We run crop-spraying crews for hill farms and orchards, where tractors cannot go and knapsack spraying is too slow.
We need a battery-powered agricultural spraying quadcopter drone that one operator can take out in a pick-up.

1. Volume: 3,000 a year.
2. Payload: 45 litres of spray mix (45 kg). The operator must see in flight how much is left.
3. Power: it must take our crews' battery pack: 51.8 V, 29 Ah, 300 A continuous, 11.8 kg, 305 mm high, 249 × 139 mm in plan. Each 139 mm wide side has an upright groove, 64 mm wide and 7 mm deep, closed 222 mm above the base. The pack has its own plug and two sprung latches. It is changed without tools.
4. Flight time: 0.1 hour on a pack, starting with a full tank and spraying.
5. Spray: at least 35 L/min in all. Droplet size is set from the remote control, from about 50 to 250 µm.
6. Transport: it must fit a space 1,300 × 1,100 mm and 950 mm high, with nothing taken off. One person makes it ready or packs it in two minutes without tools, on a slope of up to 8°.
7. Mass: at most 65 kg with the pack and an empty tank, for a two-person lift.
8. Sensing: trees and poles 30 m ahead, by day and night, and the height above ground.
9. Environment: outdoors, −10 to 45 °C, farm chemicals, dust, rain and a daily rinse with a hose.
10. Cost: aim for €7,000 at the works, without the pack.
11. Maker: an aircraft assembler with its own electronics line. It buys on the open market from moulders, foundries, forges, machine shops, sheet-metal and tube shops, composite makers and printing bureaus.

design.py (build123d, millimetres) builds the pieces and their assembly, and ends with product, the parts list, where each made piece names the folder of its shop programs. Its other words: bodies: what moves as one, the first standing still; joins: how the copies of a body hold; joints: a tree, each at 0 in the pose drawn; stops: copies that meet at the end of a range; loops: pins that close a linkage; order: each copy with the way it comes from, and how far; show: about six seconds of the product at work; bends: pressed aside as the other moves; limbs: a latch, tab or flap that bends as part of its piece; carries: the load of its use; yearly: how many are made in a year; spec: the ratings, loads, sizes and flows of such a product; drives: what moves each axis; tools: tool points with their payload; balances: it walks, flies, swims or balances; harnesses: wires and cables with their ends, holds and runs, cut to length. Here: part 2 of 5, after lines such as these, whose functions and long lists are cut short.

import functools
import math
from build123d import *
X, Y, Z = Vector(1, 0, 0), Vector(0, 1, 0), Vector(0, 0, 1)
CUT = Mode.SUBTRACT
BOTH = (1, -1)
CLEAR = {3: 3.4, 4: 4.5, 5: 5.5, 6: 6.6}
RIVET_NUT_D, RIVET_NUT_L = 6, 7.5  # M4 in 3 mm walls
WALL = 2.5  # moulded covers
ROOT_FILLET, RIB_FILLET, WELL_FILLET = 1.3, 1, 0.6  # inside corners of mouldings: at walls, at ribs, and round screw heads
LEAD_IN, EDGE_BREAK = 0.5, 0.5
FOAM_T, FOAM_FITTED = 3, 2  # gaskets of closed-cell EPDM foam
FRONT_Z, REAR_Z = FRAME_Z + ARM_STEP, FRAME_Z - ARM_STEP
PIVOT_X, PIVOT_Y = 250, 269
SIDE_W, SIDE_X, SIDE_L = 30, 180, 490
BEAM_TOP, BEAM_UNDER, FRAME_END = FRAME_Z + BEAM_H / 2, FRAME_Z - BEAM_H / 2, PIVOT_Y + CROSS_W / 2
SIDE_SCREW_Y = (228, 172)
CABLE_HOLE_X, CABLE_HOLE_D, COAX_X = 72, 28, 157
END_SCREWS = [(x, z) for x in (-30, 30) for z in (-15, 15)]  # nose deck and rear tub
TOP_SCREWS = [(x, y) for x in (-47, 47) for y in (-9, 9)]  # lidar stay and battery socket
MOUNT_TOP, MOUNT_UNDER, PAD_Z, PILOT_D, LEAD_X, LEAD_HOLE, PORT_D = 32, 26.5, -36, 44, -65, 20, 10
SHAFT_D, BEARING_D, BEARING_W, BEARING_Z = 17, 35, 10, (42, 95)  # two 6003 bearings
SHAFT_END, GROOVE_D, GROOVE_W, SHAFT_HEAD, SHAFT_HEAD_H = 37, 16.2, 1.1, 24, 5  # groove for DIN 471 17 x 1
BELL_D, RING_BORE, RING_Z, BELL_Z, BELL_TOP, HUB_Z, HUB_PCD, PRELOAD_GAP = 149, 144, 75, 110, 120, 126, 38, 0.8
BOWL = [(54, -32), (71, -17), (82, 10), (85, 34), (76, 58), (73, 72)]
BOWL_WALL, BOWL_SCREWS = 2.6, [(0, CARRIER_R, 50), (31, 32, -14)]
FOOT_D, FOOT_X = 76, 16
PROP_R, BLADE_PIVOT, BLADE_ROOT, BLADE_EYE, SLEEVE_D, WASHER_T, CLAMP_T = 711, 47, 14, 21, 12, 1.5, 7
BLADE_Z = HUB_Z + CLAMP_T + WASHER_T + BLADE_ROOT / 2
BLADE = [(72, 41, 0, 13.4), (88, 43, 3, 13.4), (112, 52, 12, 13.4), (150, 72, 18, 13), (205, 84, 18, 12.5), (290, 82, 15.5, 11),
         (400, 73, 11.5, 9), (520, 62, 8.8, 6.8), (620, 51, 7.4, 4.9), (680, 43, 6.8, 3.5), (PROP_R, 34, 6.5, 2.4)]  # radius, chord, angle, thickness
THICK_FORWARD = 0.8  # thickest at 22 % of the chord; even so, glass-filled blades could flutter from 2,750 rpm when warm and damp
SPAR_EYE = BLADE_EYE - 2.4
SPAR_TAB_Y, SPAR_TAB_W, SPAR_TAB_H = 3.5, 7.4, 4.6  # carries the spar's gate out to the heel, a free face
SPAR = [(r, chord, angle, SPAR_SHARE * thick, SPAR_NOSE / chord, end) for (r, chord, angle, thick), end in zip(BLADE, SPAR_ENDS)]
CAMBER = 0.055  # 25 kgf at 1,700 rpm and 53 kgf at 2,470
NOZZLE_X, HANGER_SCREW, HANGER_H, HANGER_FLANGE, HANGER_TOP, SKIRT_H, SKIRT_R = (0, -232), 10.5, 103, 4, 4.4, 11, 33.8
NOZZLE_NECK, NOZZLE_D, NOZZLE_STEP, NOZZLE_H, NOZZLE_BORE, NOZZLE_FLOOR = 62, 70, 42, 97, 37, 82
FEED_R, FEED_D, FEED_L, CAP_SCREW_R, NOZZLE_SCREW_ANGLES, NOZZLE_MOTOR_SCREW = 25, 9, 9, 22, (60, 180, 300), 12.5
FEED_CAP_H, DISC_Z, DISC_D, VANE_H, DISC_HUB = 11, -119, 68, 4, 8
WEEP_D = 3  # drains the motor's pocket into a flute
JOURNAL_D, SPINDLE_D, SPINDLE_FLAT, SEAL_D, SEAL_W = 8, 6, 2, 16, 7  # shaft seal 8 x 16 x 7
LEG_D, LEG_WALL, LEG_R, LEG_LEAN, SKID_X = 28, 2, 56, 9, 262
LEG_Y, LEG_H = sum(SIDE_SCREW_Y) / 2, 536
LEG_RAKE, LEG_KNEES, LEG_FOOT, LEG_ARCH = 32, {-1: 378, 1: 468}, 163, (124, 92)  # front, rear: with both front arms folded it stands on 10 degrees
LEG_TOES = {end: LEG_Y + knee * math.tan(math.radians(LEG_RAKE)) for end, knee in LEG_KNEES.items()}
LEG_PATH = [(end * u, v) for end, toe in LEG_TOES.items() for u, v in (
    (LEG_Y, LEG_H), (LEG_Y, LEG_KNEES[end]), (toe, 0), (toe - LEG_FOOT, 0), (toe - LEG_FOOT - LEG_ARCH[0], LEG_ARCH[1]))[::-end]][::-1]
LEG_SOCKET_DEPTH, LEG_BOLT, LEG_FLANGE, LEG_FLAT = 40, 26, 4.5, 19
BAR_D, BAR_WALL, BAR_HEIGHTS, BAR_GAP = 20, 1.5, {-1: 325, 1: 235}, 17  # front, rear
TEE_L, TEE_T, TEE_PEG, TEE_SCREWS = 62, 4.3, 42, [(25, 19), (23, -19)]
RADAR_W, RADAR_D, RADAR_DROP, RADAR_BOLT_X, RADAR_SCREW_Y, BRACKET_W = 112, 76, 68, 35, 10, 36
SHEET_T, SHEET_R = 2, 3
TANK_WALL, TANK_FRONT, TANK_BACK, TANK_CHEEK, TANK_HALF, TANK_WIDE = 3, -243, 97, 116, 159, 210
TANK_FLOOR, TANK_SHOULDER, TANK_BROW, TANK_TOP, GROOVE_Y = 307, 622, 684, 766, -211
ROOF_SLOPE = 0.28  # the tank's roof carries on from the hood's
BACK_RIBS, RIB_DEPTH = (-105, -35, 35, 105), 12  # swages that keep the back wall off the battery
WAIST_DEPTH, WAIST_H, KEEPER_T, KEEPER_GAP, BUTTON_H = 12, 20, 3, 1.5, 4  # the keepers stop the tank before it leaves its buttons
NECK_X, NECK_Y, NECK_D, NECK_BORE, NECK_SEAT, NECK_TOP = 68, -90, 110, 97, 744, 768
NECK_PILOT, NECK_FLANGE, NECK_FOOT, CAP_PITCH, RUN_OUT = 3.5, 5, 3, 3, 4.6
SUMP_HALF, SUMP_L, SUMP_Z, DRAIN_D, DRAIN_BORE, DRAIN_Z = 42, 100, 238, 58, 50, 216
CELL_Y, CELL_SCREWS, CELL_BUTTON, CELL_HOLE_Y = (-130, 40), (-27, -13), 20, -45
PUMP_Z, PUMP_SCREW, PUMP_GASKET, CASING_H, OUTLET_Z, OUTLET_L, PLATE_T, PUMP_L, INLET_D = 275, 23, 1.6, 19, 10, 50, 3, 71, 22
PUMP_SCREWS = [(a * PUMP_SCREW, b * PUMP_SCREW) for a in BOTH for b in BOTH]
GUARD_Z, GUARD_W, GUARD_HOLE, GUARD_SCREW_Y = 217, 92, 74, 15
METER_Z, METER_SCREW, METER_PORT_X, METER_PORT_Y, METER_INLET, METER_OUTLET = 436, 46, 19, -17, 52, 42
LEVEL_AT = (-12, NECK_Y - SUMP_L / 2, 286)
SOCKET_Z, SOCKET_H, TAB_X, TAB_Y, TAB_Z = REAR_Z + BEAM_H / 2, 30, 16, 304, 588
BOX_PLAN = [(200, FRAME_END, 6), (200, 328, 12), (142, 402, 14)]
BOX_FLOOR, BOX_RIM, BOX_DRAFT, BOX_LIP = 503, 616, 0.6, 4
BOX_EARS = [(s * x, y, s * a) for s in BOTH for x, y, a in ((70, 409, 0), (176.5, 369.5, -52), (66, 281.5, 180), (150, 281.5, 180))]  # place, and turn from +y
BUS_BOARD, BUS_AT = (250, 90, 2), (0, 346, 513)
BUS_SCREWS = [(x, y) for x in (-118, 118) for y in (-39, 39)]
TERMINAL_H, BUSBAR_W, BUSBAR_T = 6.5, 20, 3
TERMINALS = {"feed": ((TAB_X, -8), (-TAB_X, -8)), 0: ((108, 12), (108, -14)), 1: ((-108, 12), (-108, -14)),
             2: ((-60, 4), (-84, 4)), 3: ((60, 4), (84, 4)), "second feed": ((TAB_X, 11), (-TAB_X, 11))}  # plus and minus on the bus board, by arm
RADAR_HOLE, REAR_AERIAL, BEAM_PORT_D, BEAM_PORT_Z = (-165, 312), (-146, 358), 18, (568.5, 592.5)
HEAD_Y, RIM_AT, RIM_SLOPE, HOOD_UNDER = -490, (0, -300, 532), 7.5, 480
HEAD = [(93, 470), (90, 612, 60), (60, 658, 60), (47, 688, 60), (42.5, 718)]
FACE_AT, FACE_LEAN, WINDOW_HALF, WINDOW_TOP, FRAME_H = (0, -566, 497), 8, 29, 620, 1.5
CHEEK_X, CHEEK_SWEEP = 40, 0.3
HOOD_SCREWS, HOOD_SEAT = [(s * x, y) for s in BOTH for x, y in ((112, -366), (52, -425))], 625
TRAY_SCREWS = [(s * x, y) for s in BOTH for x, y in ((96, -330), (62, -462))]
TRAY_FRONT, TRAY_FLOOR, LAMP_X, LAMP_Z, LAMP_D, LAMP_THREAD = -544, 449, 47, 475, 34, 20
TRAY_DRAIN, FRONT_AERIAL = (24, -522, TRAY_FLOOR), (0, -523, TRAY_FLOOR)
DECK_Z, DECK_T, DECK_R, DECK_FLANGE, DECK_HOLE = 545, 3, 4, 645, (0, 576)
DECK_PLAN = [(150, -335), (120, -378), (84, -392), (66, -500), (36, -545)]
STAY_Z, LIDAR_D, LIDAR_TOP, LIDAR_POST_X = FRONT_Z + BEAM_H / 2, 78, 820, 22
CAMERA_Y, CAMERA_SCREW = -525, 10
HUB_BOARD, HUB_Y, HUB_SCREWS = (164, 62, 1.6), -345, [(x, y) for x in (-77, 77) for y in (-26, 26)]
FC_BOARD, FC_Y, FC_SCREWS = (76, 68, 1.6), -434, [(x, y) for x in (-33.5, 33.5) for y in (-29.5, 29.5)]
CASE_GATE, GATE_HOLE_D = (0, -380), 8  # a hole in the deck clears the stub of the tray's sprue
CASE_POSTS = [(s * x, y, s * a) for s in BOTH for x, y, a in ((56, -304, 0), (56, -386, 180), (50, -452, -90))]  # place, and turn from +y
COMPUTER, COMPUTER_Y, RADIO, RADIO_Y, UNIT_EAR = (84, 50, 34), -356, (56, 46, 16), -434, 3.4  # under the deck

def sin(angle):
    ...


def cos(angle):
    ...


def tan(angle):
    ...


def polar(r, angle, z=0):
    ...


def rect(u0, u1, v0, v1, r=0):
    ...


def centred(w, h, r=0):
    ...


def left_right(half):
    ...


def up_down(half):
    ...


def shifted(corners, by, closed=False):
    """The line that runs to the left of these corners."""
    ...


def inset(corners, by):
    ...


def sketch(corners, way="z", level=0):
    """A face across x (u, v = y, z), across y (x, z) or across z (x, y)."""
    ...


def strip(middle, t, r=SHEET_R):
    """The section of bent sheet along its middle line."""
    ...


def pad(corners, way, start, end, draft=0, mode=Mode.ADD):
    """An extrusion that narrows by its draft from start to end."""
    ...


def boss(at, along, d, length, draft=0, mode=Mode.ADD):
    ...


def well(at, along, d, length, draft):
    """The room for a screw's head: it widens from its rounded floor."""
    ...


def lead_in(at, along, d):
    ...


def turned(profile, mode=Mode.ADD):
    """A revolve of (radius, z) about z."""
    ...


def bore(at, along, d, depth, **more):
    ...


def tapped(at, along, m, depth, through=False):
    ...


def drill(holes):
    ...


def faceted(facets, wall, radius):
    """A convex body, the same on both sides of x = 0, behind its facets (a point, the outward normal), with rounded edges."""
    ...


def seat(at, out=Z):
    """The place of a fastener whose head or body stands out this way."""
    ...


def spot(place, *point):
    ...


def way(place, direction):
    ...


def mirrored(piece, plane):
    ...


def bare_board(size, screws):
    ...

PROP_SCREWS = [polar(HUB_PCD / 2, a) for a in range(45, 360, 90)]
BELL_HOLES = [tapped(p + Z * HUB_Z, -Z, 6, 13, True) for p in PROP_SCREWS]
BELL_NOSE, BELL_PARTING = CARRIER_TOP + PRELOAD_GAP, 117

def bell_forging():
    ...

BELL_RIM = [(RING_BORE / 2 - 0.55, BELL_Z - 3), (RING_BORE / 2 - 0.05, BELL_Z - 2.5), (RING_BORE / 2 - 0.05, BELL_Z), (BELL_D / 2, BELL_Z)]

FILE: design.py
BELL_EDGE = [(BELL_D / 2, BELL_TOP - EDGE_BREAK), (BELL_D / 2 - EDGE_BREAK - 1, BELL_TOP + 1)]


def make_rotor_bell():
    with BuildPart() as bell:
        add(bell_forging())
        turned([(SHAFT_D / 2, BELL_NOSE), (40, BELL_NOSE), (40, BELL_Z - 3), *BELL_RIM, *BELL_EDGE, (40, HUB_Z), (SHAFT_D / 2 + 0.6, HUB_Z), (SHAFT_D / 2, HUB_Z - 0.6)], Mode.INTERSECT)
        drill(BELL_HOLES)
    return bell.part


SHAFT = [(SHAFT_D / 2 - 0.8, SHAFT_END), (SHAFT_D / 2, SHAFT_END + 1.5), (SHAFT_D / 2, BELL_NOSE), (SHAFT_D / 2 + 0.025, BELL_NOSE + 1), (SHAFT_D / 2 + 0.025, HUB_Z),
         (SHAFT_HEAD / 2 - 0.05, HUB_Z), (SHAFT_HEAD / 2 - 0.05, HUB_Z + SHAFT_HEAD_H)]
SHAFT_BORE = 9


def make_rotor_shaft():
    with BuildPart() as shaft:
        turned([(SHAFT_BORE / 2, SHAFT_END), *SHAFT, (SHAFT_BORE / 2, HUB_Z + SHAFT_HEAD_H)])
        turned(rect(GROOVE_D / 2, 10, BEARING_Z[0] - GROOVE_W, BEARING_Z[0]), CUT)
    return shaft.part


BOWL_LINE = [(20.5, -35.3), *BOWL]


def bowl_body(wall):
    line = shifted([BOWL_LINE[0], *[(*p, 8) for p in BOWL[:-1]], BOWL[-1]], wall)
    with BuildPart() as body:
        turned([(0, line[0][1]), *line[:-1], (line[-1][0], BOWL[-1][1] + wall), (0, BOWL[-1][1] + wall)])
    return body.part


BOWL_MOUTH, BOWL_NOTCH = rect(-100, -47, -45, 44, 12), left_right([(21.9, 0), (20.5, 24.6, 3)])
BOWL_GATE = (25, BOWL_LINE[0][1])  # on a flat pad under the bowl


@functools.cache
def make_motor_bowl_a():
    with BuildPart() as room:
        add(bowl_body(BOWL_WALL))
        for at in BOWL_SCREWS:
            boss(at, Y, 13, 45, -1, CUT)
            fillet(room.edges(Select.NEW), ROOT_FILLET)
    with BuildPart() as bowl:
        add(bowl_body(0))
        add(room.part, mode=CUT)
        split(bisect_by=Plane((0, 0.15, 0), z_dir=Y))
        pad(BOWL_MOUTH, "y", 0, 90, 0.5, CUT)
        pad(BOWL_NOTCH, "z", -45, -25, mode=CUT)
        x, z = BOWL_GATE
        pad(rect(x - 2, x + 2, z, z + 1.5), "y", 0.15, 4, 0.6)
        for x, y, z in BOWL_SCREWS:
            well((x, y + BOWL_WALL, z), Y, 9, 45, 1)
            boss((x, y, z), Y, CLEAR[4], BOWL_WALL, mode=CUT)
    return bowl.part


def make_motor_bowl_b():
    return mirrored(make_motor_bowl_a(), Plane.XZ)


def make_pod_foot():
    with BuildPart() as foot:
        boss((FOOT_X, 0, 0), -Z, FOOT_D, 10, 8)
        fillet(foot.edges().sort_by(Axis.Z)[0], 1.5)
        boss((FOOT_X, 0, -3), -Z, FOOT_D - 9, 8, -3, CUT)
        fillet(foot.faces().filter_by(Axis.Z).sort_by(Axis.Z)[1].edges(), 1.5)
        with GridLocations(2 * HANGER_SCREW, 1, 2, 1):
            Hole(CLEAR[5] / 2)
    return foot.part


# Propeller

CLAMP_H = BLADE_Z - HUB_Z


def clamp_forging():
    with BuildPart() as clamp:
        for z in (-0.7, 4.5):
            pad(left_right(up_down([(12, 28, 30), (BLADE_PIVOT + 19, 17, 14)])), "z", 2, z, 5)
        boss((0, 0, 4), Z, 48.6, CLAMP_H - 3.3, 3)
        for s in BOTH:
            boss((s * BLADE_PIVOT, 0, 4), Z, 32, CLAMP_T - 3.3, 5)
    return clamp.part


def make_blade_clamp():
    with BuildPart() as clamp:
        add(clamp_forging())
        pad(left_right([(80, 0), (80, CLAMP_T), (28, CLAMP_T), (28, CLAMP_H)]), "y", -40, 40, mode=Mode.INTERSECT)
        Hole(SHAFT_HEAD / 2)
        with Locations(*PROP_SCREWS):
            Hole(CLEAR[6] / 2)
        with GridLocations(2 * BLADE_PIVOT, 1, 2, 1):
            Hole(4.1)
    return clamp.part


def blade_point(station, along, side):
    """A point of the cambered section: along runs from the leading edge (0) to the trailing edge (1), side from under (-1) to over (1)."""
    radius, chord, angle, thick, start, end = (*station, 0, 1)[:6]
    x = along ** THICK_FORWARD
    half = 0.4 + 5 * (thick - 0.8) * (0.2969 * x ** 0.5 - 0.126 * x - 0.3516 * x ** 2 + 0.2843 * x ** 3 - 0.1036 * x ** 4)
    at = start + (end - start) * along
    u, v = chord * (0.5 - at), min(angle / 6, 1) * 4 * CAMBER * chord * at * (1 - at) + side * half
    return Vector(radius - BLADE_PIVOT, u * cos(angle) - v * sin(angle), u * sin(angle) + v * cos(angle))


BLADE_CHORD = (0, 0.03, 0.11, 0.25, 0.45, 0.7, 1)


def blade_curve(station, side):
    return Edge.make_spline([blade_point(station, a, side) for a in BLADE_CHORD], parameters=[a ** 0.75 for a in BLADE_CHORD])


def blade_section(station):
    over, under = blade_curve(station, 1), blade_curve(station, -1)
    return Face(Wire([over, Edge.make_line(over @ 1, under @ 1), under, Edge.make_line(under @ 0, over @ 0)]))


@functools.cache
def whole_blade():
    with BuildPart() as blade:
        loft([blade_section(station) for station in BLADE])
        for s in BOTH:
            pad(up_down([(30, BLADE_EYE), (-BLADE_EYE, BLADE_EYE, 17)]), "z", 0, s * BLADE_ROOT / 2, 1)
        Cylinder(SLEEVE_D / 2 + 0.1, BLADE_ROOT, mode=CUT)
    return blade.part


@functools.cache
def spar_room():
    """The eye and three pairs of pips hold the spar in the blade's mould."""
    with BuildPart() as pip:
        turned([(0, BLADE_ROOT), (1.5, BLADE_ROOT), (2, 0), (1.5, -BLADE_ROOT), (0, -BLADE_ROOT)])
    with BuildPart() as spar:
        loft([blade_section(station) for station in SPAR], ruled=True)
        for s in BOTH:
            pad(up_down([(28, SPAR_EYE), (-SPAR_EYE, SPAR_EYE, 15)]), "z", 0, s * 2.6, 1)
            pad(rect(-BLADE_EYE - 1, 2 - SPAR_EYE, SPAR_TAB_Y - SPAR_TAB_W / 2, SPAR_TAB_Y + SPAR_TAB_W / 2), "z", 0, s * SPAR_TAB_H / 2, 3)
            boss((0, 0, 0), s * Z, 18, BLADE_ROOT, 1)
        with Locations(*[blade_point(station, 0.3, 0) - X * 5 for station in SPAR[4::2]]):
            add(pip.part)
    return spar.part


@functools.cache
def make_blade_spar_ccw():
    with BuildPart() as spar:
        add(spar_room())
        add(whole_blade(), mode=Mode.INTERSECT)
    return spar.part


def make_blade_spar_cw():
    return mirrored(make_blade_spar_ccw(), Plane.XZ)


@functools.cache
def make_blade_ccw():
    """Moulded over its spar, so that the solid section cools without voids."""
    with BuildPart() as blade:
        add(whole_blade())
        add(spar_room(), mode=CUT)
    return blade.part


def make_blade_cw():
    return mirrored(make_blade_ccw(), Plane.XZ)


def ring(outside, inside, height):
    with BuildPart() as part:
        with BuildSketch():
            Circle(outside / 2)
            Circle(inside / 2, mode=CUT)
        extrude(amount=height)
    return part.part


SLEEVE_BORE, SLEEVE_L = 8.1, BLADE_ROOT + 2 * WASHER_T


def make_blade_sleeve():
    return ring(SLEEVE_D, SLEEVE_BORE, SLEEVE_L)


# Nozzle: the liquid comes in on the +x side

NOZZLE_SCREWS = [seat(polar(SKIRT_R - 0.02, a, -SKIRT_H / 2), polar(1, a)) for a in NOZZLE_SCREW_ANGLES]
HANGER_HOLES = [bore(p.position - Z * HANGER_H, way(p, -Z), CLEAR[4], 4) for p in NOZZLE_SCREWS]
VALVE_COLLAR, COLLAR_ROOM = 1.5, 1.65  # lies between the body and the hanger's fork
CAP_SCREWS = [polar(CAP_SCREW_R, a) for a in NOZZLE_SCREW_ANGLES]
NOZZLE_HOLES = [*[tapped(polar(NOZZLE_NECK / 2, a, -SKIRT_H / 2), -polar(1, a), 4, 8.5) for a in NOZZLE_SCREW_ANGLES], *[tapped(p - Z * NOZZLE_H, Z, 3, 6.5) for p in CAP_SCREWS],
                *[bore((0, s * NOZZLE_MOTOR_SCREW, -NOZZLE_H), Z, CLEAR[3], 17) for s in BOTH],
                bore((FEED_R, 0, -FEED_L), -Z, 7, 42), bore((FEED_R, 0, -NOZZLE_H), Z, 7, 50),
                bore((0, NOZZLE_D / 2, 1 - NOZZLE_FLOOR), -Y, WEEP_D, (NOZZLE_D - NOZZLE_BORE) / 2 + 0.5)]
FLUTE_D, FLUTES = 12, [polar(38.5, a) for a in range(0, 360, 45)]
NOZZLE_SKIN = [(NOZZLE_NECK / 2 - 1, 0), (NOZZLE_NECK / 2, -1), (NOZZLE_NECK / 2, -NOZZLE_STEP), (NOZZLE_D / 2, -NOZZLE_STEP - 2), (NOZZLE_D / 2, 1 - NOZZLE_H), (NOZZLE_D / 2 - 1, -NOZZLE_H)]


def hanger_moulding():
    with BuildPart() as rib:
        pad(rect(17, 31, -1.3, 1.3), "z", -HANGER_H, -55, 0.7)
        pad([(18.5, -55), (19.5, -HANGER_H + 1), (29.5, -HANGER_H + 1)], "y", -2, 2, mode=Mode.INTERSECT)
    with BuildPart() as hanger:
        hem, pilot = -HANGER_H - SKIRT_H, NOZZLE_NECK / 2 + 0.25
        turned([(4.5, 0), (19, 0, 1.5), (20.5, HANGER_FLANGE - HANGER_H, 1), (SKIRT_R - 0.16, HANGER_FLANGE - HANGER_H, 1.5), (SKIRT_R, hem), (pilot + 0.7, hem), (pilot + 0.11, hem + 1),
                (pilot, -HANGER_H), (17.6, -HANGER_H), (16, -HANGER_TOP, 0.6), (4.5, -HANGER_TOP)])
        with PolarLocations(0, 2, 120, 240):
            add(rib.part)
        pad(rect(20.8, 40, -5.7, 5.7, 2), "z", hem, 6 - HANGER_H, mode=CUT)  # fork for the valve
        pad(rect(20.8, 40, -8.5, 8.5), "z", hem, COLLAR_ROOM - HANGER_H, 0.6, CUT)
        with GridLocations(2 * HANGER_SCREW, 1, 2, 1):
            Hole(CLEAR[5] / 2)
    return hanger.part


def make_nozzle_hanger():
    with BuildPart() as hanger:
        add(hanger_moulding())
        drill(HANGER_HOLES)
    return hanger.part


def make_nozzle_body():
    seal = SEAL_W + 0.5 - NOZZLE_H
    with BuildPart() as body:
        turned([*NOZZLE_SKIN, (SEAL_D / 2 + 0.5, -NOZZLE_H), (SEAL_D / 2, 1 - NOZZLE_H), (SEAL_D / 2, seal), (6, seal), (6, -NOZZLE_FLOOR),
                (NOZZLE_BORE / 2, -NOZZLE_FLOOR), (NOZZLE_BORE / 2, -0.5), (NOZZLE_BORE / 2 + 0.5, 0)])
        boss((FEED_R, 0, 0), -Z, FEED_D, FEED_L + 1, mode=CUT)
        lead_in((FEED_R, 0, 0), -Z, FEED_D)
        for p in FLUTES:
            boss(p - Z * NOZZLE_H, Z, FLUTE_D, NOZZLE_H - NOZZLE_STEP, mode=CUT)
        drill(NOZZLE_HOLES)
    return body.part


def make_feed_cap():
    with BuildPart() as cap:
        turned([(34, 0), (30, -FEED_CAP_H, 3), (11, -FEED_CAP_H, 1), (10.8, -18), (9, -18), (9.2, 2 - FEED_CAP_H, 2), (28.6, 2 - FEED_CAP_H, 1.5), (31.8, 0)])
        for p in CAP_SCREWS:
            boss(p, -Z, 7, FEED_CAP_H - 1, -1)
            boss(p - Z * FEED_CAP_H, Z, CLEAR[3], FEED_CAP_H, -0.7, CUT)
    return cap.part


def flatted_bore(z0, z1, play):
    with BuildPart() as key:
        boss((0, 0, z0), Z, SPINDLE_D + play, z1 - z0)
        pad(rect(SPINDLE_FLAT + play / 2, 5, -5, 5), "z", z0, z1, mode=CUT)
    return key.part


def make_spray_disc():
    with BuildPart() as disc:
        turned([(0, 0), (28, 0), (28 - 2 * tan(1), -2), (7, -2, 1), (5.5, -DISC_HUB), (0, -DISC_HUB)])
        with BuildSketch():
            with PolarLocations(20.5, 12):
                Rectangle(13, 1.4)
        extrude(amount=VANE_H, taper=1.5)
        add(flatted_bore(-DISC_HUB, 0, 0.1), mode=CUT)
    return disc.part


def make_toothed_disc():
    with BuildPart() as disc:
        turned([(12, 2), (DISC_D / 2 - 0.2, 2), (DISC_D / 2, 0), (13.9, 0), (13.8, -1), (12, -1)])  # the lip centres it in the vanes
        with BuildSketch():
            with PolarLocations(31.5, 30):
                Rectangle(3, 2)
        extrude(amount=-5.5, taper=2)
    return disc.part


# Landing gear

def leg_frame(side):
    """x aft along the skid, y up the loop."""
    return Plane((side * SKID_X, 0, LEG_D / 2), x_dir=Y, z_dir=(cos(LEG_LEAN), 0, side * sin(LEG_LEAN))).location


def tee_frame(side, end):
    """y up the leg, x toward the other leg."""
    knee, toe = spot(leg_frame(side), end * LEG_Y, LEG_KNEES[end]), spot(leg_frame(side), end * LEG_TOES[end], 0)
    up = (knee - toe).normalized()
    across = (-side * X).cross(up).normalized()
    return Plane(toe + (knee - toe) * (BAR_HEIGHTS[end] / LEG_KNEES[end]), x_dir=up.cross(across), z_dir=across).location


TEE_ANGLE = 90 - way(tee_frame(1, 1), Y).get_angle(-X)
BAR_L = {end: round(2 * (tee_frame(1, end).position.X - BAR_GAP)) for end in BOTH}
TEE_HOLES = [spot(Rot(0, 0, TEE_ANGLE), *p) for p in TEE_SCREWS]
LEG_HOLES = [bore((s * (LEG_Y + LEG_D / 2), LEG_H - LEG_BOLT, 0), -s * X, CLEAR[5], LEG_D + 2) for s in BOTH]


def make_leg_loop():
    with BuildPart() as leg:
        with BuildLine() as path:
            FilletPolyline(*LEG_PATH, radius=LEG_R)
        with BuildSketch(Plane(LEG_PATH[0], z_dir=-Y)):
            Circle(LEG_D / 2)
            Circle(LEG_D / 2 - LEG_WALL, mode=CUT)
        sweep(path=path.wire())
        drill(LEG_HOLES)
    return leg.part


def socket_frame(side, end):
    """On top of the leg, z along it, x outboard."""
    return Pos(spot(leg_frame(side), end * LEG_Y, LEG_H)) * Rot(0, 0, 90 - 90 * side) * Rot(0, -LEG_LEAN, 0)


SOCKET_FLANGE = socket_frame(1, 1).inverse() * Pos(SIDE_X, LEG_Y, BEAM_UNDER)
SOCKET_HOLES = [*[bore(spot(SOCKET_FLANGE, 0, y - LEG_Y, 0), way(SOCKET_FLANGE, -Z), CLEAR[5], 7) for y in SIDE_SCREW_Y],
                bore((0, LEG_FLAT, -LEG_BOLT), -Y, CLEAR[5], 2 * LEG_FLAT + 1)]
LEG_BORE = LEG_D + 0.4  # room for the tube's tolerance and its coat


def leg_socket_casting():
    with BuildPart() as flange:
        pad(rect(-20.5, 16, -37, 37, 9), "z", 0, -LEG_FLANGE, LEG_LEAN + 2)
    with BuildPart() as socket:
        boss((0, 0, 12), -Z, 34.7, LEG_SOCKET_DEPTH + 12, 1)
        pad(centred(13, 2 * LEG_FLAT + 0.85, 2), "z", 12, -LEG_SOCKET_DEPTH, 0.75)  # flats for the cross bolt
        split(bisect_by=Plane(SOCKET_FLANGE).offset(-1), keep=Keep.BOTTOM)
        add(SOCKET_FLANGE * flange.part)
        boss((0, 0, -LEG_SOCKET_DEPTH), Z, LEG_BORE - 0.8, LEG_SOCKET_DEPTH + 15, 1.3, CUT)
    return socket.part


def make_leg_socket():
    with BuildPart() as socket:
        add(leg_socket_casting())
        boss((0, 0, 0), -Z, LEG_BORE, LEG_SOCKET_DEPTH, mode=CUT)
        drill(SOCKET_HOLES)
    return socket.part


TEE_GAP = 0.3  # each half stands off the middle, so that the screws squeeze the tubes


@functools.cache
def make_tee_half_a():
    bar = polar(1, TEE_ANGLE)
    tip = [tuple(spot(Rot(0, 0, TEE_ANGLE), TEE_L - 1, s * 13))[:2] for s in BOTH]
    with BuildPart() as socket:
        boss((0, 0, 0), bar, BAR_D, TEE_L + 40)
        split(bisect_by=Plane(bar * (BAR_GAP - 0.45), z_dir=bar - Z * tan(1)))
    with BuildPart() as tee:
        boss((0, -28, 0), Y, LEG_D + 7, 60)
        boss((0, 0, 0), bar, BAR_D + 7, TEE_L)
        pad([(10, 31), (24, 30, 8), *tip, (28, -23, 8), (10, -27)], "z", 0, TEE_T, 2)
        split(bisect_by=Plane.XY.offset(TEE_GAP))
        for end in (-Y * 28, Y * 32, bar * TEE_L):
            split(bisect_by=Plane(end, z_dir=-end.normalized() - Z * tan(1)))
        boss((0, -40, 0), Y, LEG_D, 80, mode=CUT)
        add(socket.part, mode=CUT)
        boss(bar * TEE_PEG + Z * (BAR_D / 2 + 0.5), -Z, 5.8, 2.5, 1)  # pegs the crossbar
        with Locations(*TEE_HOLES):
            Hole(CLEAR[4] / 2)
    return tee.part


def make_tee_half_b():
    return mirrored(make_tee_half_a(), Plane.XY)


def bar_holes(end):
    tee = tee_frame(1, end)
    pegs = [bore(X * s * (tee.position.X - TEE_PEG) + way(tee, Z) * BAR_D / 2, way(tee, -Z), 6.2, BAR_D + 2) for s in BOTH]
    return pegs + [bore((s * RADAR_BOLT_X, 0, BAR_D / 2), -Z, CLEAR[4], BAR_D + 2) for s in BOTH if end > 0]


def crossbar(end):
    with BuildPart() as bar:
        revolve(sketch(rect(-BAR_L[end] / 2, BAR_L[end] / 2, BAR_D / 2 - BAR_WALL, BAR_D / 2)), Axis.X)
        drill(bar_holes(end))
    return bar.part


def make_front_crossbar():
    return crossbar(-1)


def make_rear_crossbar():
    return crossbar(1)


RADAR_BRACKET = left_right([((RADAR_W + SHEET_T) / 2, -RADAR_DROP - 10), ((RADAR_W + SHEET_T) / 2, -(BAR_D + SHEET_T) / 2)])


def make_radar_bracket():
    with BuildPart() as bracket:
        pad(strip(RADAR_BRACKET, SHEET_T), "y", -BRACKET_W / 2, BRACKET_W / 2)
        for s in BOTH:
            boss((s * RADAR_BOLT_X, 0, 0), -Z, CLEAR[4], 20, mode=CUT)
            boss((-RADAR_W, s * RADAR_SCREW_Y, -RADAR_DROP), X, CLEAR[4], 2 * RADAR_W, mode=CUT)
    return bracket.part


# Tank, in the aircraft's frame

def pump_frame(side):
    """z out of the sump's side, x toward the outlet."""
    return Plane((side * (SUMP_HALF + PUMP_GASKET), NECK_Y, PUMP_Z), x_dir=-Y, z_dir=side * X).location


TANK_NUTS = [*[pump_frame(s) * Pos(x, y, -PUMP_GASKET) for s in BOTH for x, y in PUMP_SCREWS], *[seat((0, GROOVE_Y, METER_Z + s * METER_SCREW), -Y) for s in BOTH]]
TANK_HOLES = [*[bore(spot(p, 0, 0, 1), way(p, -Z), 6, 7) for p in TANK_NUTS],
              *[bore(pump_frame(s).position, -s * X, INLET_D, 7) for s in BOTH], bore(Vector(LEVEL_AT) - Y, Y, 16, 7),
              bore((NECK_X, NECK_Y, NECK_SEAT), -Z, NECK_BORE + 2 * NECK_PILOT + 0.4, 6), bore((0, NECK_Y, SUMP_Z), Z, DRAIN_BORE + 2 * NECK_PILOT + 0.5, 6)]

@functools.cache
def tank_body(wall):
    """The outside, or with wall the room for the liquid."""
    top = faceted([((TANK_WIDE, 0, 0), (1, 0, 0)), ((0, TANK_FRONT - 1, 0), (0, -1, 0)), ((0, TANK_BACK + 1, 0), (0, 1, 0)), ((0, 0, TANK_SHOULDER), (0, 0, -1)),
                   ((0, 0, TANK_TOP), (0, 0, 1)), ((0, TANK_FRONT, TANK_BROW), (0, -ROOF_SLOPE, 1))], wall, 14)
    belly = faceted([((TANK_HALF, 0, 0), (1, 0, 0)), ((0, TANK_FRONT, 0), (0, -1, 0)), ((0, TANK_BACK, 0), (0, 1, 0)), ((0, 0, TANK_SHOULDER + 45), (0, 0, 1)),
                     ((TANK_CHEEK, TANK_FRONT, 0), (0.6, -1, 0)), ((0, 0, TANK_FLOOR), (0, 0, -1)), ((128, 0, TANK_FLOOR), (1, 0, -0.65)),
                     ((0, TANK_FRONT, 380), (0, -1, -0.62))], wall, 20)
    groove = faceted([((0, GROOVE_Y, 0), (0, 1, 0)), ((37, GROOVE_Y, 0), (1, 0.7, 0)), ((0, -300, 0), (0, -1, 0)), ((0, 0, 250), (0, 0, -1)),
                      ((0, GROOVE_Y, 555), (0, 1, 1))], -wall, 8)
    sump = faceted([((SUMP_HALF, 0, 0), (1, 0, 0)), ((0, NECK_Y - SUMP_L / 2, 0), (0, -1, 0)), ((0, NECK_Y + SUMP_L / 2, 0), (0, 1, 0)),
                    ((0, 0, SUMP_Z), (0, 0, -1)), ((0, 0, TANK_FLOOR + 30), (0, 0, 1))], wall, 8)
    with BuildPart() as dormer:  # a level seat for the fill neck
        r = NECK_D / 2 + NECK_FLANGE + 6 - wall * tan(30)
        pad([(r, 100), (-r, 100), (-r, -r, r - 4), (r, -r, r - 4)], "z", NECK_SEAT - wall, TANK_BROW, -30)
        fillet(dormer.edges().group_by(Axis.Z)[-1], 8 - wall)
    with BuildPart() as body:
        add(belly)
        add(sump)
        fillet(body.edges(Select.NEW), 1 + wall)
        add([top, Pos(NECK_X, NECK_Y) * dormer.part])
        loft([sketch(inset(left_right([(TANK_CHEEK + grow, TANK_FRONT, 20), (TANK_HALF + grow, TANK_FRONT + 0.6 * (TANK_HALF - TANK_CHEEK), 20), (TANK_HALF + grow, TANK_BACK, 20)]), wall + 0.5),
                     "z", TANK_SHOULDER + grow - 5 + 0.4 * wall) for grow in (-2, 12)])  # haunch under the shoulders
        add(groove, mode=CUT)
        for s in BOTH:  # flutes that stiffen the flanks
            for y in CELL_Y:
                axis = s * (TANK_HALF + 17)
                revolve(sketch([(axis, 385 - wall), (axis + s * (22 + wall), 385 - wall, 21 + wall), (axis + s * (22 + wall), 530 + wall, 21 + wall), (axis, 530 + wall)], "y", y - 15),
                        Axis((axis, y - 15, 0), Z), mode=CUT)
            for y, e in zip(CELL_Y, BOTH):  # dimples that find the buttons of the load cells
                boss((s * SIDE_X, y - e * CELL_BUTTON, TANK_SHOULDER), Z, 17 + 2.3 * wall, BUTTON_H + 1.2 + wall, 30, CUT)
            x, z = TANK_HALF - WAIST_DEPTH, BEAM_UNDER - KEEPER_T - KEEPER_GAP
            pad(inset([(s * x, z, 4), (s * 175, z), (s * 175, z + WAIST_H + 16), (s * x, z + WAIST_H - 8, 6)], -wall), "y", -300, 200, mode=CUT)
            pad(inset(rect(s * 68, s * 110, 392, 482, 14), -1.4 * wall), "y", TANK_FRONT - 1, TANK_FRONT + 4 + wall, 45, CUT)  # sunk panels
        for x in BACK_RIBS:
            pad(inset(rect(x - 15, x + 15, 350, 712, 12), -1.1 * wall), "y", TANK_BACK + 2, TANK_BACK - RIB_DEPTH - wall, 22, CUT)
        pad(inset(rect(-22, 22, SUMP_Z + 13, SUMP_Z + 29, 5), -1.3 * wall), "y", LEVEL_AT[1] - 1, LEVEL_AT[1] + 2 + wall, 35, CUT)
    return body.part


def make_tank():
    with BuildPart() as tank:
        add(tank_body(0))
        add(tank_body(TANK_WALL), mode=CUT)
        drill(TANK_HOLES)
    return tank.part


# The threads of necks and caps are chased after moulding

def screw_cap(d, skirt, ribs):
    """Origin under the lid, the skirt toward -z."""
    with BuildPart() as rib:
        boss((d / 2 + 2.4, 0, -skirt), Z, 4.4, skirt, 1.5)
    with BuildPart() as cap:
        turned([(0, 0), (d / 2, 0), (d / 2, -skirt), (d / 2 + 3, -skirt), (d / 2 + 2.3, WALL, 2), (0, WALL)])
        with PolarLocations(0, ribs, 5):
            add(rib.part)
    return cap.part


def weld_neck(d, inside, h):
    """Spin-welded into the tank, on whose wall it has its origin."""
    with BuildPart() as neck:
        r, rim, pilot = inside / 2, d / 2 + NECK_FLANGE, inside / 2 + NECK_PILOT
        turned([(r, h), (d / 2 - 1, h), (d / 2, h - 1), (d / 2, NECK_FOOT), (rim - 0.05, NECK_FOOT), (rim, 0), (pilot, 0), (pilot - 0.3, -4), (r + 0.3, -4)])
    return neck.part


FILL_SKIRT, DRAIN_SKIRT, BASKET_D, BASKET_RIM, BASKET_H, VENT_STEM = 17, 14.5, 100, 1.5, 60, 4
FILL_NECK, DRAIN_NECK = (NECK_D, NECK_BORE, NECK_TOP - NECK_SEAT), (DRAIN_D, DRAIN_BORE, SUMP_Z - DRAIN_Z)


def make_fill_neck():
    return weld_neck(*FILL_NECK)


def make_drain_neck():
    return weld_neck(*DRAIN_NECK)


def make_fill_cap():
    with BuildPart() as cap:
        add(screw_cap(NECK_D, FILL_SKIRT, 16))
        Hole(VENT_STEM / 2)
        with PolarLocations(7, 6):  # air for 40 L/min, behind an umbrella valve
            Hole(2)
    return cap.part


def make_drain_cap():
    with BuildPart() as cap:
        add(screw_cap(DRAIN_D, DRAIN_SKIRT, 14))
        boss((0, 0, 0), Z, DRAIN_BORE - 2.4, 0.15, 45, CUT)  # sunk inside the gasket, so that its seat is faced flat
    return cap.part


def make_fill_strainer():
    """Hangs in the neck; its rim stops the cap when the O-ring round it is squeezed by a quarter"""
    r = NECK_BORE / 2 - 0.6
    with BuildPart() as basket:
        turned([(0, -BASKET_H), (r - 4, -BASKET_H, 3), (r, 0), (BASKET_D / 2, 0), (BASKET_D / 2, BASKET_RIM), (r - 1.4, BASKET_RIM), (r - 5.4, 1.5 - BASKET_H, 1.5), (0, 1.5 - BASKET_H)])
        with BuildSketch(Plane.XY.offset(-BASKET_H)):
            with PolarLocations(26, 24):
                SlotOverall(24, 1.6)
        extrude(amount=1.5, mode=CUT)
    return basket.part


FILTER_HALF, FILTER_DEPTH, FILTER_FOOT, FILTER_TOP, FILTER_WALL, FILTER_PORT, MESH_T = 19, 20, DRAIN_Z - 1 - PUMP_Z, 60, 2, 13, 0.3
INLET_R, INLET_L = 10.4, SUMP_HALF + PUMP_GASKET - FILTER_HALF - 1
FILTER = left_right([(21.5, FILTER_FOOT), (21.5, -42), (FILTER_HALF, -39), (FILTER_HALF, -INLET_R - 3), (21.5, -INLET_R - 2.3), (21.5, -INLET_R - 0.3), (FILTER_HALF, -INLET_R - 0.3), (FILTER_HALF, FILTER_TOP, 4)])
FILTER_CHAMBER = rect(FILTER_WALL - FILTER_HALF, FILTER_HALF - FILTER_WALL, -34, 60 - FILTER_WALL, 2)
FILTER_GRIP = left_right([(19.5, FILTER_FOOT + FILTER_WALL, 1), (19.5, -43), (17, -40), (17, -36, 1)])
FILTER_HOLES = [bore((s * FILTER_HALF, 0, 0), -s * X, FILTER_PORT, 4) for s in BOTH]


def filter_moulding():
    """Stands on the drain cap between the pumps' inlets, and comes out by hand once the cap is off"""
    with BuildPart() as frame:
        for s in BOTH:
            pad(FILTER, "y", 0, s * FILTER_DEPTH / 2, 1)
            for window in (FILTER_CHAMBER, FILTER_GRIP):
                pad(window, "y", 0, s * FILTER_DEPTH / 2, -1, CUT)
    return frame.part


def make_filter_frame():
    with BuildPart() as frame:
        add(filter_moulding())
        drill(FILTER_HOLES)
    return frame.part


def make_filter_mesh():
    """Drawn as a plain sheet"""
    with BuildPart() as mesh:
        pad(inset(FILTER_CHAMBER, 0.2 - FILTER_WALL), "y", FILTER_DEPTH / 2, FILTER_DEPTH / 2 + MESH_T)
    return mesh.part


# Pump

CHAMBER_D, PUMP_SQUARE = 50, 56
OUTLET_BORE = (7.8, 28, 0.6)  # diameter, length, draft
IMPELLER_R, CHAMBER_FLOOR, VOLUTE_STEP = 17, 3, CASING_H - 2.8
TONGUE_R, TONGUE_T, TONGUE_ANGLE, THROAT_W, VOLUTE_WALL, DIFFUSER_L = IMPELLER_R + 0.6, 1.1, -47, 2.1, 1.8, 15  # at the floor


def volute_point(turn, out, z):
    return polar(TONGUE_R + (TONGUE_T + THROAT_W) * turn / 360 + out, TONGUE_ANGLE + turn, z)


def volute_section(z):
    draft, run, turns = (z - CHAMBER_FLOOR) * tan(0.55), polar(DIFFUSER_L, TONGUE_ANGLE + 90), range(0, 361, 60)
    inner = [volute_point(turn, draft, z) for turn in turns[::-1]]
    outer = [volute_point(turn, TONGUE_T + (VOLUTE_WALL - TONGUE_T) * min(turn / 120, 1) - draft, z) for turn in turns]
    heel = outer[-1] + run / 2 + run.normalized() * draft  # ends the pocket behind the wall bluntly
    end = [outer[-1], heel, heel + polar(VOLUTE_WALL, TONGUE_ANGLE), inner[0] + run, inner[0]]
    nose = volute_point(0, TONGUE_T / 2, z) - run.normalized() * (TONGUE_T / 2 - draft)
    return Face(Wire([*[Edge.make_three_point_arc(*outer[k:k + 3]) for k in (0, 2, 4)], *[Edge.make_line(p, q) for p, q in zip(end, end[1:])],
                      *[Edge.make_three_point_arc(*inner[k:k + 3]) for k in (0, 2, 4)], Edge.make_three_point_arc(inner[-1], nose, outer[0])]))


def volute():
    """A spiral wall from the floor to the plate. Its straight end diffuses toward the outlet; the impeller turns anticlockwise as seen from the motor."""
    with BuildPart() as wall:
        loft([volute_section(z) for z in (CHAMBER_FLOOR, CASING_H)], ruled=True)
        turned([(22.1, CASING_H), (22.2, VOLUTE_STEP), (30, VOLUTE_STEP), (30, CASING_H)], CUT)  # room for the plate's spigot
        boss(volute_point(360, VOLUTE_WALL / 2, VOLUTE_STEP) + polar(DIFFUSER_L / 2, TONGUE_ANGLE + 90), Z, 6, 3, -2, CUT)  # leaves no feather edge beside it
    return wall.part


def make_pump_casing():
    with BuildPart() as casing:
        turned([(0, -INLET_L), (INLET_R, -INLET_L), (INLET_R + 0.3, 0, 0.3), (28.2, 0), (28.5, OUTLET_Z), (28.3, CASING_H), (0, CASING_H)])
        with BuildPart(mode=Mode.PRIVATE) as ear:
            for z in (0, CASING_H):
                pad(up_down([(26, 4.5), (PUMP_SCREW * 2 ** 0.5 + 4.5, 4.5, 4.4)]), "z", OUTLET_Z, z, 1)
        with PolarLocations(0, 4, 45):
            add(ear.part)
        fillet(casing.edges(Select.NEW).filter_by_position(Axis.Z, 1, CASING_H - 1).filter_by(lambda e: e.length > 5), ROOT_FILLET)
        revolve(sketch([(26, 0), (26, 6), (34, 6), (34, 5, 0.5), (OUTLET_L - 6, 5), (OUTLET_L - 6, 5.6), (OUTLET_L, 4.9), (OUTLET_L, 0)], "z", OUTLET_Z), Axis((0, 0, OUTLET_Z), X))
        fillet(casing.edges(Select.NEW), ROOT_FILLET)
        turned([(0, -INLET_L), (8.1, -INLET_L), (8, 6 - INLET_L), (FILTER_PORT / 2, 6 - INLET_L), (8.4, CHAMBER_FLOOR, 1.5), (CHAMBER_D / 2 - 0.2, CHAMBER_FLOOR, 1), (CHAMBER_D / 2, CASING_H - 1.2), (27, CASING_H - 1.2, 0.4), (27, CASING_H), (0, CASING_H)], CUT)
        add(volute())
        boss((OUTLET_L, 0, OUTLET_Z), -X, *OUTLET_BORE, CUT)
        for x, y in PUMP_SCREWS:
            for s in BOTH:
                boss((x, y, OUTLET_Z), s * Z, CLEAR[4], OUTLET_Z, -0.7, CUT)
    return casing.part


def make_pump_plate():
    with BuildPart() as plate:
        pad(centred(PUMP_SQUARE + 1, PUMP_SQUARE + 1, 5), "z", 0, PLATE_T, 1)
        turned([(22.6, 0), (22.8, -2.5), (CHAMBER_D / 2 - 0.4, -2.5), (CHAMBER_D / 2 - 0.1, -2), (CHAMBER_D / 2 - 0.1, 0)])
        boss((0, 0, 0), Z, SEAL_D + 5.4, SEAL_W + 2.3, 1)
        boss((0, 0, 0), Z, SEAL_D, SEAL_W + 0.3, mode=CUT)
        Hole(JOURNAL_D / 2 + 1)
        for s in BOTH:  # what passes the seal drains here, clear of the motor
            pad(rect(-2, 2, s * 10.75, s * 30), "z", PLATE_T, PLATE_T - 1, 3, CUT)
        with Locations(*PUMP_SCREWS):
            Hole(CLEAR[4] / 2)
    return plate.part


IMPELLER_BACK, IMPELLER_HUB = 15.5, 8


def make_impeller():
    with BuildPart() as vane:
        for start, root, tip in ((4.2, IMPELLER_BACK - 1, CHAMBER_FLOOR + 1), (8, IMPELLER_BACK, CASING_H - 0.7)):  # on both sides of the disc
            pad(rect(start, IMPELLER_R - 0.15, -0.9, 0.9, 0.6), "z", root, tip, 1)
        boss((0, 0, IMPELLER_HUB), -Z, 12, 5, -3, CUT)  # room for the nut's socket
    with BuildPart() as impeller:
        turned([(0, IMPELLER_BACK), (IMPELLER_R, IMPELLER_BACK), (IMPELLER_R - 0.1, IMPELLER_BACK - 2), (5.5, IMPELLER_BACK - 2, 1), (5.2, IMPELLER_HUB), (0, IMPELLER_HUB)])
        with PolarLocations(0, 6):
            add(vane.part)
        with PolarLocations(9, 6, 30):  # balance holes hold the seal at the inlet's pressure
            Hole(1.25)
        add(flatted_bore(IMPELLER_HUB, IMPELLER_BACK, 0.1), mode=CUT)
    return impeller.part


PUMP_GASKET_D, PUMP_GASKET_FREE = 50, 2


def make_pump_gasket():
    return ring(PUMP_GASKET_D, INLET_D, PUMP_GASKET_FREE)


def make_drain_gasket():
    return ring(DRAIN_D - 1, DRAIN_BORE - 2, 1)


GUARD_X = SUMP_HALF + PUMP_GASKET + PUMP_L + SHEET_T / 2
GUARD = left_right([(GUARD_X, PUMP_Z + 12), (GUARD_X, 250), (95, GUARD_Z)])


def make_pump_guard():
    with BuildPart() as guard:
        pad(strip(GUARD, SHEET_T), "y", -GUARD_W / 2, GUARD_W / 2)
        boss((0, 0, GUARD_Z - 5), Z, GUARD_HOLE, 10, mode=CUT)
        for s in BOTH:
            boss((-150, s * GUARD_SCREW_Y, PUMP_Z), X, CLEAR[4], 300, mode=CUT)
    return guard.part


# Rear box, in the aircraft's frame

TUB_PORTS = [*[(s * CABLE_HOLE_X, REAR_Z, CABLE_HOLE_D - 2) for s in BOTH], *[(x, REAR_Z + z, CLEAR[4]) for x, z in END_SCREWS],
             *[(s * SIDE_X, z, BEAM_PORT_D) for s in BOTH for z in BEAM_PORT_Z]]
TUB_WALL, TUB_RIM, EAR_H, EAR_CORE = 2.2, left_right(BOX_PLAN), 12, rect(-2.6, 2.6, -6.8, -4.4, 0.6)
SOCKET_NECK, SOCKET_FACE, NECK_Z = centred(58, 14, 3), centred(70, 26, 4), TAB_Z - 4


def tub_inside(z):
    """Where the inside of the front wall lies at this height."""
    return FRAME_END + TUB_WALL + (BOX_RIM - z) * tan(BOX_DRAFT)


def box_ears(half, reach, start, end):
    with BuildPart() as ear:
        pad(left_right([(half, -reach), (half, half, half - 0.5)]), "z", start, end, 1)
    return [Pos(x, y) * Rot(0, 0, a) * ear.part for x, y, a in BOX_EARS]


@functools.cache
def rear_tub_body():
    plan = left_right([(BOX_PLAN[0][0], FRAME_END - 2, 6), *BOX_PLAN[1:]])
    with BuildPart() as tub:
        pad(plan, "z", BOX_RIM, BOX_FLOOR, BOX_DRAFT)
        fillet(tub.edges().group_by(Axis.Z)[0], 4)
        split(bisect_by=Plane((0, FRAME_END, 0), z_dir=Y))
        add(box_ears(4.5, 8.5, BOX_RIM, BOX_RIM - EAR_H))
        with BuildPart(mode=Mode.PRIVATE) as cores:
            boss((0, 0, BOX_RIM), -Z, 3.45, EAR_H, 0.6)
            pad(EAR_CORE, "z", BOX_RIM, BOX_RIM - EAR_H, 1)
        add([Pos(x, y) * Rot(0, 0, a) * cores.part for x, y, a in BOX_EARS], mode=CUT)
        with BuildPart(mode=Mode.PRIVATE) as room:
            pad(inset(TUB_RIM, TUB_WALL), "z", BOX_RIM, BOX_FLOOR + WALL, BOX_DRAFT)
            fillet(room.edges().group_by(Axis.Z)[0], 2)
        add(room.part, mode=CUT)
        for x, y in BUS_SCREWS:
            boss(Vector(BUS_AT) + (x, y), -Z, 6.5, 8, -1)
            boss(Vector(BUS_AT) + (x, y), -Z, 2.4, 8.2, 0.6, CUT)
        boss((*RADAR_HOLE, BOX_FLOOR), Z, PORT_D, WALL, mode=CUT)
        boss((*REAR_AERIAL, BOX_FLOOR), Z, LAMP_THREAD + 0.5, WALL, mode=CUT)
    return tub.part


def make_rear_tub():
    with BuildPart() as tub:
        add(rear_tub_body())
        for x, z, d in TUB_PORTS:
            boss((x, FRAME_END, z), Y, d, 5, mode=CUT)
        pad([(x, z + NECK_Z, r) for x, z, r in inset(SOCKET_NECK, -0.5)], "y", FRAME_END, FRAME_END + 5, mode=CUT)
    return tub.part


def foam_gasket(outline, window):
    with BuildPart() as gasket:
        pad(outline, "z", 0, FOAM_T)
        pad(window, "z", 0, FOAM_T, mode=CUT)
    return gasket.part


COVER_GASKET = (inset(TUB_RIM, -0.6), inset(TUB_RIM, TUB_WALL + 1.2))


def make_cover_gasket():
    return foam_gasket(*COVER_GASKET)


def make_socket_gasket():
    return foam_gasket(SOCKET_FACE, SOCKET_NECK)


def make_rear_cover():
    """Its gasket lies between a drip edge and a lip that stands inside the tub; the ears meet the tub's."""
    under = BOX_RIM + FOAM_FITTED
    with BuildPart() as cover:
        pad(inset(TUB_RIM, -2.6), "z", BOX_RIM, under + WALL, 2)
        fillet(cover.edges().group_by(Axis.Z)[-1], 2)
        add(box_ears(5.5, 7, BOX_RIM, under + WALL - 1))
        pad(inset(COVER_GASKET[0], -0.2), "z", BOX_RIM, under, 2, CUT)
        with BuildPart(mode=Mode.PRIVATE) as lip:
            pad(inset(COVER_GASKET[1], 0.2), "z", under, BOX_RIM - BOX_LIP, 1)
            pad(inset(COVER_GASKET[1], 1.9), "z", under, BOX_RIM - BOX_LIP, -1, CUT)
        add(lip.part)
        for x, y, _ in BOX_EARS:
            boss((x, y, BOX_RIM), Z, CLEAR[4], 2 * WALL, mode=CUT)
    return cover.part


TERMINAL_Z = BUS_AT[2] + BUS_BOARD[2] + TERMINAL_H
FEED_Y = [BUS_AT[1] + TERMINALS[name][0][1] for name in ("feed", "second feed")]
BUSBAR = [(TAB_Y - 10, TAB_Z + BUSBAR_T / 2), (320, TAB_Z + BUSBAR_T / 2), (320, TERMINAL_Z + BUSBAR_T / 2), (FEED_Y[1] + 8, TERMINAL_Z + BUSBAR_T / 2)]


def make_busbar():
    with BuildPart() as bar:
        pad(strip(BUSBAR, BUSBAR_T), "x", -BUSBAR_W / 2, BUSBAR_W / 2)
        for y in (TAB_Y, *FEED_Y):
            boss((0, y, BOX_FLOOR), Z, CLEAR[5], 100, mode=CUT)
    return bar.part


def make_bus_board():
    with BuildPart() as board:
        add(bare_board(BUS_BOARD, BUS_SCREWS))
        with Locations(*[at for pair in TERMINALS.values() for at in pair]):
            Hole(CLEAR[5] / 2)
    return board.part


# Nose, in the aircraft's frame

RIM = Plane(RIM_AT, x_dir=X, z_dir=(0, -sin(RIM_SLOPE), cos(RIM_SLOPE)))
FACE = Plane(FACE_AT, x_dir=X, z_dir=(0, -cos(FACE_LEAN), sin(FACE_LEAN)))


def valleys(body):
    return body.edges(Select.NEW).filter_by_position(Axis.Z, HOOD_UNDER + 1, LIDAR_TOP)


@functools.cache
def hood_body(wall):
    under = ((0, 0, 440), (0, 0, -1))
    shoulders = faceted([under, ((202, 0, 532), (1, 0, 0.02)), ((190, -330, 532), (1, -0.6, 0.03)), ((190, -330, 532), (1, -0.96, 0.04)), ((130, -392, 532), (0.45, -1, 0.04)),
                         ((0, -416, 532), (0, -1, 0.03)), ((0, -270, 532), (0, 1, 0.03)), ((0, -300, 663), (0, -ROOF_SLOPE, 1))], wall, 7)
    spine = faceted([under, ((114, -385, 532), (1, -0.28, 0.05)), ((80, -490, 596), (1, -0.27, 0.85)), ((0, -490, 664), (0, -0.12, 1)),
                     ((0, -497, 532), (0, -1, 0.03)), ((0, -247, 660), (0, 1, 0.03))], wall, 9)
    line = shifted(HEAD, wall)
    with BuildPart() as head:
        revolve(sketch([(HEAD_Y, 450), *[(HEAD_Y + p[0], *p[1:]) for p in line[:-1]], (HEAD_Y + line[-1][0], HEAD[-1][1] + wall), (HEAD_Y, HEAD[-1][1] + wall)], "x"), Axis((0, HEAD_Y, 0), Z))
        split(bisect_by=FACE.offset(-wall), keep=Keep.BOTTOM)
        for s in BOTH:  # cheeks
            split(bisect_by=Plane(cheek(s, CHEEK_X, FACE_AT[2])).offset(-wall), keep=Keep.BOTTOM)
    with BuildPart() as body:
        add([lobe.split(Plane.XY.offset(HOOD_UNDER)) for lobe in (spine, shoulders, head.part)])
        fillet(valleys(body), ROOT_FILLET + wall)
    return body.part


def hood_openings():
    """The window, and the room for the crossbeam and the antenna posts."""
    with BuildPart() as window:
        pad(left_right([(WINDOW_HALF + 2, 470), (WINDOW_HALF - 1, WINDOW_TOP, 5)]), "y", -600, -535)
    with BuildPart() as back:
        pad([(-302, 470), (-293, 660), (-288.5, 740), (-200, 740), (-200, 470)], "x", -250, 250)
        pad(left_right([(96, 659), (101, 750)]), "y", -310, -190, mode=CUT)
    return [window.part, back.part]


def cheek(s, x, z):
    """A place on the flat beside the window, facing out."""
    return seat((s * x, FACE_AT[1] + CHEEK_SWEEP * (x - CHEEK_X) + (z - FACE_AT[2]) * tan(FACE_LEAN), z), (s * CHEEK_SWEEP, -1, tan(FACE_LEAN)))


STATUS_LIGHTS = [cheek(s, 54, 598) for s in BOTH]
HOOD_PLUGS = [*[cheek(s, 54, z) for s in BOTH for z in (548, 559, 570)],
              *[Pos(0, HEAD_Y) * Rot(0, 0, s * 50 - 90) * seat((75, 0, 635), (46, 0, 30)) for s in BOTH]]
HOOD_HOLES = [bore(spot(p, 0, 0, 1), way(p, -Z), d, 5) for d, places in ((5, STATUS_LIGHTS), (7, HOOD_PLUGS)) for p in places]


@functools.cache
def nose_hood_moulding():
    with BuildPart() as room:
        add(hood_body(WALL))
        for x, y in HOOD_SCREWS:
            boss((x, y, HOOD_SEAT), Z, 14, 60, -1.5, CUT)
            fillet(valleys(room), RIB_FILLET)
    with BuildPart() as hood:
        add(hood_body(0))
        with BuildSketch(FACE) as frame:  # raised frame of the window
            add(sketch(left_right([(38.5, -20), (36, 133, 9)])))
        extrude(amount=FRAME_H)
        split(bisect_by=RIM)
        flat = hood.faces().filter_by(FACE).sort_by(Axis(FACE.origin, FACE.z_dir))[0]
        fillet([e for e in flat.edges() if frame.sketch.distance_to(e @ 0.5) < 0.01], RIB_FILLET)
        add(room.part, mode=CUT)
        add(hood_openings(), mode=CUT)
        for x, y in HOOD_SCREWS:
            well((x, y, HOOD_SEAT + WALL), Z, 9.6, 60, 1.5)
            boss((x, y, HOOD_SEAT), Z, CLEAR[4], WALL, mode=CUT)
    return hood.part


def make_nose_hood():
    with BuildPart() as hood:
        add(nose_hood_moulding())
        drill(HOOD_HOLES)
    return hood.part


PANE, PANE_T = rect(-37, 37, 1.5, 131, 4), 2


def make_nose_window():
    with BuildPart() as pane:
        pad(PANE, "z", 0, PANE_T)
    return pane.part


LAMP_WAY = Vector(0, -cos(1), -sin(1))


def tray_body(wall):
    return faceted([((72, TRAY_FRONT, 500), (1, -0.2, -0.06)), ((0, TRAY_FRONT, LAMP_Z), LAMP_WAY), ((0, -305, 530), (0, 1, -0.05)), ((0, 0, 570), (0, 0, 1)),
                    ((0, 0, TRAY_FLOOR), (0, 0, -1)), ((0, -305, 505), (0, 0.28, -1))], wall, 6)


@functools.cache
def nose_tray_body():
    with BuildPart() as flange:
        add(hood_body(0))
        split(bisect_by=RIM.offset(-WALL))
        split(bisect_by=Plane((0, -300, 0), z_dir=-Y))
    with BuildPart() as tray:
        add([flange.part, tray_body(0)])
        split(bisect_by=RIM, keep=Keep.BOTTOM)
        fillet(tray.faces().filter_by(RIM).sort_by(SortBy.AREA)[0].inner_wires()[0].edges(), ROOT_FILLET)
        add(tray_body(WALL), mode=CUT)
        with BuildPart(mode=Mode.PRIVATE) as wells:
            for x, y in TRAY_SCREWS:
                boss((x, y, DECK_Z - DECK_T), -Z, 14, 100, -1)
            add(tray_body(WALL / 2), mode=Mode.INTERSECT)
        add(wells.part)
        fillet(tray.edges(Select.NEW), RIB_FILLET)
        for x, y in TRAY_SCREWS:
            well((x, y, DECK_Z - DECK_T - WALL), -Z, 9.6, 100, 1)
            boss((x, y, DECK_Z), -Z, CLEAR[4], 10, mode=CUT)
        boss(TRAY_DRAIN, Z, 4, WALL, mode=CUT)
        boss(FRONT_AERIAL, Z, LAMP_THREAD + 0.5, WALL, mode=CUT)
    return tray.part


def make_nose_tray():
    with BuildPart() as tray:
        add(nose_tray_body())
        for s in BOTH:
            boss((s * LAMP_X, TRAY_FRONT - 1, LAMP_Z), Y, LAMP_THREAD + 0.5, 2 * WALL, mode=CUT)
    return tray.part


def unit_screws(size):
    return [(s * (size[0] / 2 + 4), e * 10) for s in BOTH for e in BOTH]


UNIT_SCREWS = [(x, at + y) for size, at in ((COMPUTER, COMPUTER_Y), (RADIO, RADIO_Y)) for x, y in unit_screws(size)]
DECK_TAPS = [*[(x, HUB_Y + y) for x, y in HUB_SCREWS], *[(x, FC_Y + y) for x, y in FC_SCREWS], *[p[:2] for p in CASE_POSTS], *UNIT_SCREWS]
DECK_HOLES = [*[tapped((x, y, DECK_Z), -Z, 3, DECK_T, True) for x, y in DECK_TAPS], *[bore((x, y, DECK_Z), -Z, RIVET_NUT_D, 5) for x, y in TRAY_SCREWS + HOOD_SCREWS]]
DECK_CUTS = [*[(s * LIDAR_POST_X, HEAD_Y, CLEAR[4]) for s in BOTH], *[(s * CAMERA_SCREW, CAMERA_Y, CLEAR[3]) for s in BOTH], (0, HEAD_Y - 4, CABLE_HOLE_D), (*CASE_GATE, GATE_HOLE_D)]
FLANGE_CUTS = [*[(x, FRONT_Z + z, CLEAR[4]) for x, z in END_SCREWS], (*DECK_HOLE, LAMP_THREAD + 0.5)]
FLANGE = [(DECK_PLAN[0][0], 588, 4), (50, 588, 4), (50, DECK_FLANGE, 6)]


def make_nose_deck():
    """The subframe under the hood"""
    with BuildPart() as deck:
        pad(strip([(DECK_PLAN[-1][1], DECK_Z - DECK_T / 2), (-FRAME_END - DECK_T / 2, DECK_Z - DECK_T / 2), (-FRAME_END - DECK_T / 2, DECK_FLANGE)], DECK_T, DECK_R), "x", -160, 160)
        pad(left_right([(DECK_PLAN[0][0], -280), *[(*p, 6) for p in DECK_PLAN]]), "z", 500, 700, mode=Mode.INTERSECT)
        pad(left_right([(DECK_PLAN[0][0], 500), *FLANGE]), "y", -600, -280, mode=Mode.INTERSECT)
        for x, y, d in DECK_CUTS:
            boss((x, y, DECK_Z), -Z, d, DECK_T, mode=CUT)
        for x, z, d in FLANGE_CUTS:
            boss((x, -FRAME_END, z), -Y, d, DECK_T, mode=CUT)
        drill(DECK_HOLES)
    return deck.part


STAY_ROOT, STAY_TAPER, STAY_FLANGE_L, STAY_FLANGE_H = (60, -252), 14, 186, 16  # where a flange's bend begins, and its turn toward the middle
STAY_EDGE = Pos(*STAY_ROOT) * Rot(0, 0, -STAY_TAPER)
STAY_SECTION = [(0, DECK_T / 2), (DECK_R + DECK_T / 2, DECK_T / 2), (DECK_R + DECK_T / 2, STAY_FLANGE_H)]
STAY_CUTS = [*[(s * LIDAR_POST_X, HEAD_Y, CLEAR[4]) for s in BOTH], (0, HEAD_Y, 18), (0, -320, 44)]
STAY_HOLES = [bore((x, y - PIVOT_Y, 0), Z, CLEAR[4], DECK_T + 1) for x, y in TOP_SCREWS]  # drilled after bending


def stay_outline(flap=0):
    """The stay's floor, or its flat with a flap for each flange."""
    edge = [(-DECK_T, 0, 0), (flap, 0, 0), (flap, -STAY_FLANGE_L, 0), (-2, -STAY_FLANGE_L, 1.5), (-2, -STAY_FLANGE_L - 4, 3)]  # ends in a relief
    return left_right([*[(*tuple(spot(STAY_EDGE, u, v))[:2], r) for u, v, r in edge], (33, HEAD_Y + 36, 12), (33, HEAD_Y, 30), (24, HEAD_Y - 24, 8)])


def make_lidar_stay():
    """A tapered channel: its flanges stiffen the whole nose against the rotors' beat"""
    with BuildPart() as flange:
        pad(strip(STAY_SECTION, DECK_T, DECK_R), "y", 0, -STAY_FLANGE_L)
    with BuildPart() as stay:
        add(STAY_EDGE * flange.part)
        mirror(about=Plane.YZ)
        pad(stay_outline(), "z", 0, DECK_T)
        for x, y, d in STAY_CUTS:
            boss((x, y, 0), Z, d, DECK_T, mode=CUT)
        drill(STAY_HOLES)
    return stay.part


def make_hub_board():
    return bare_board(HUB_BOARD, HUB_SCREWS)
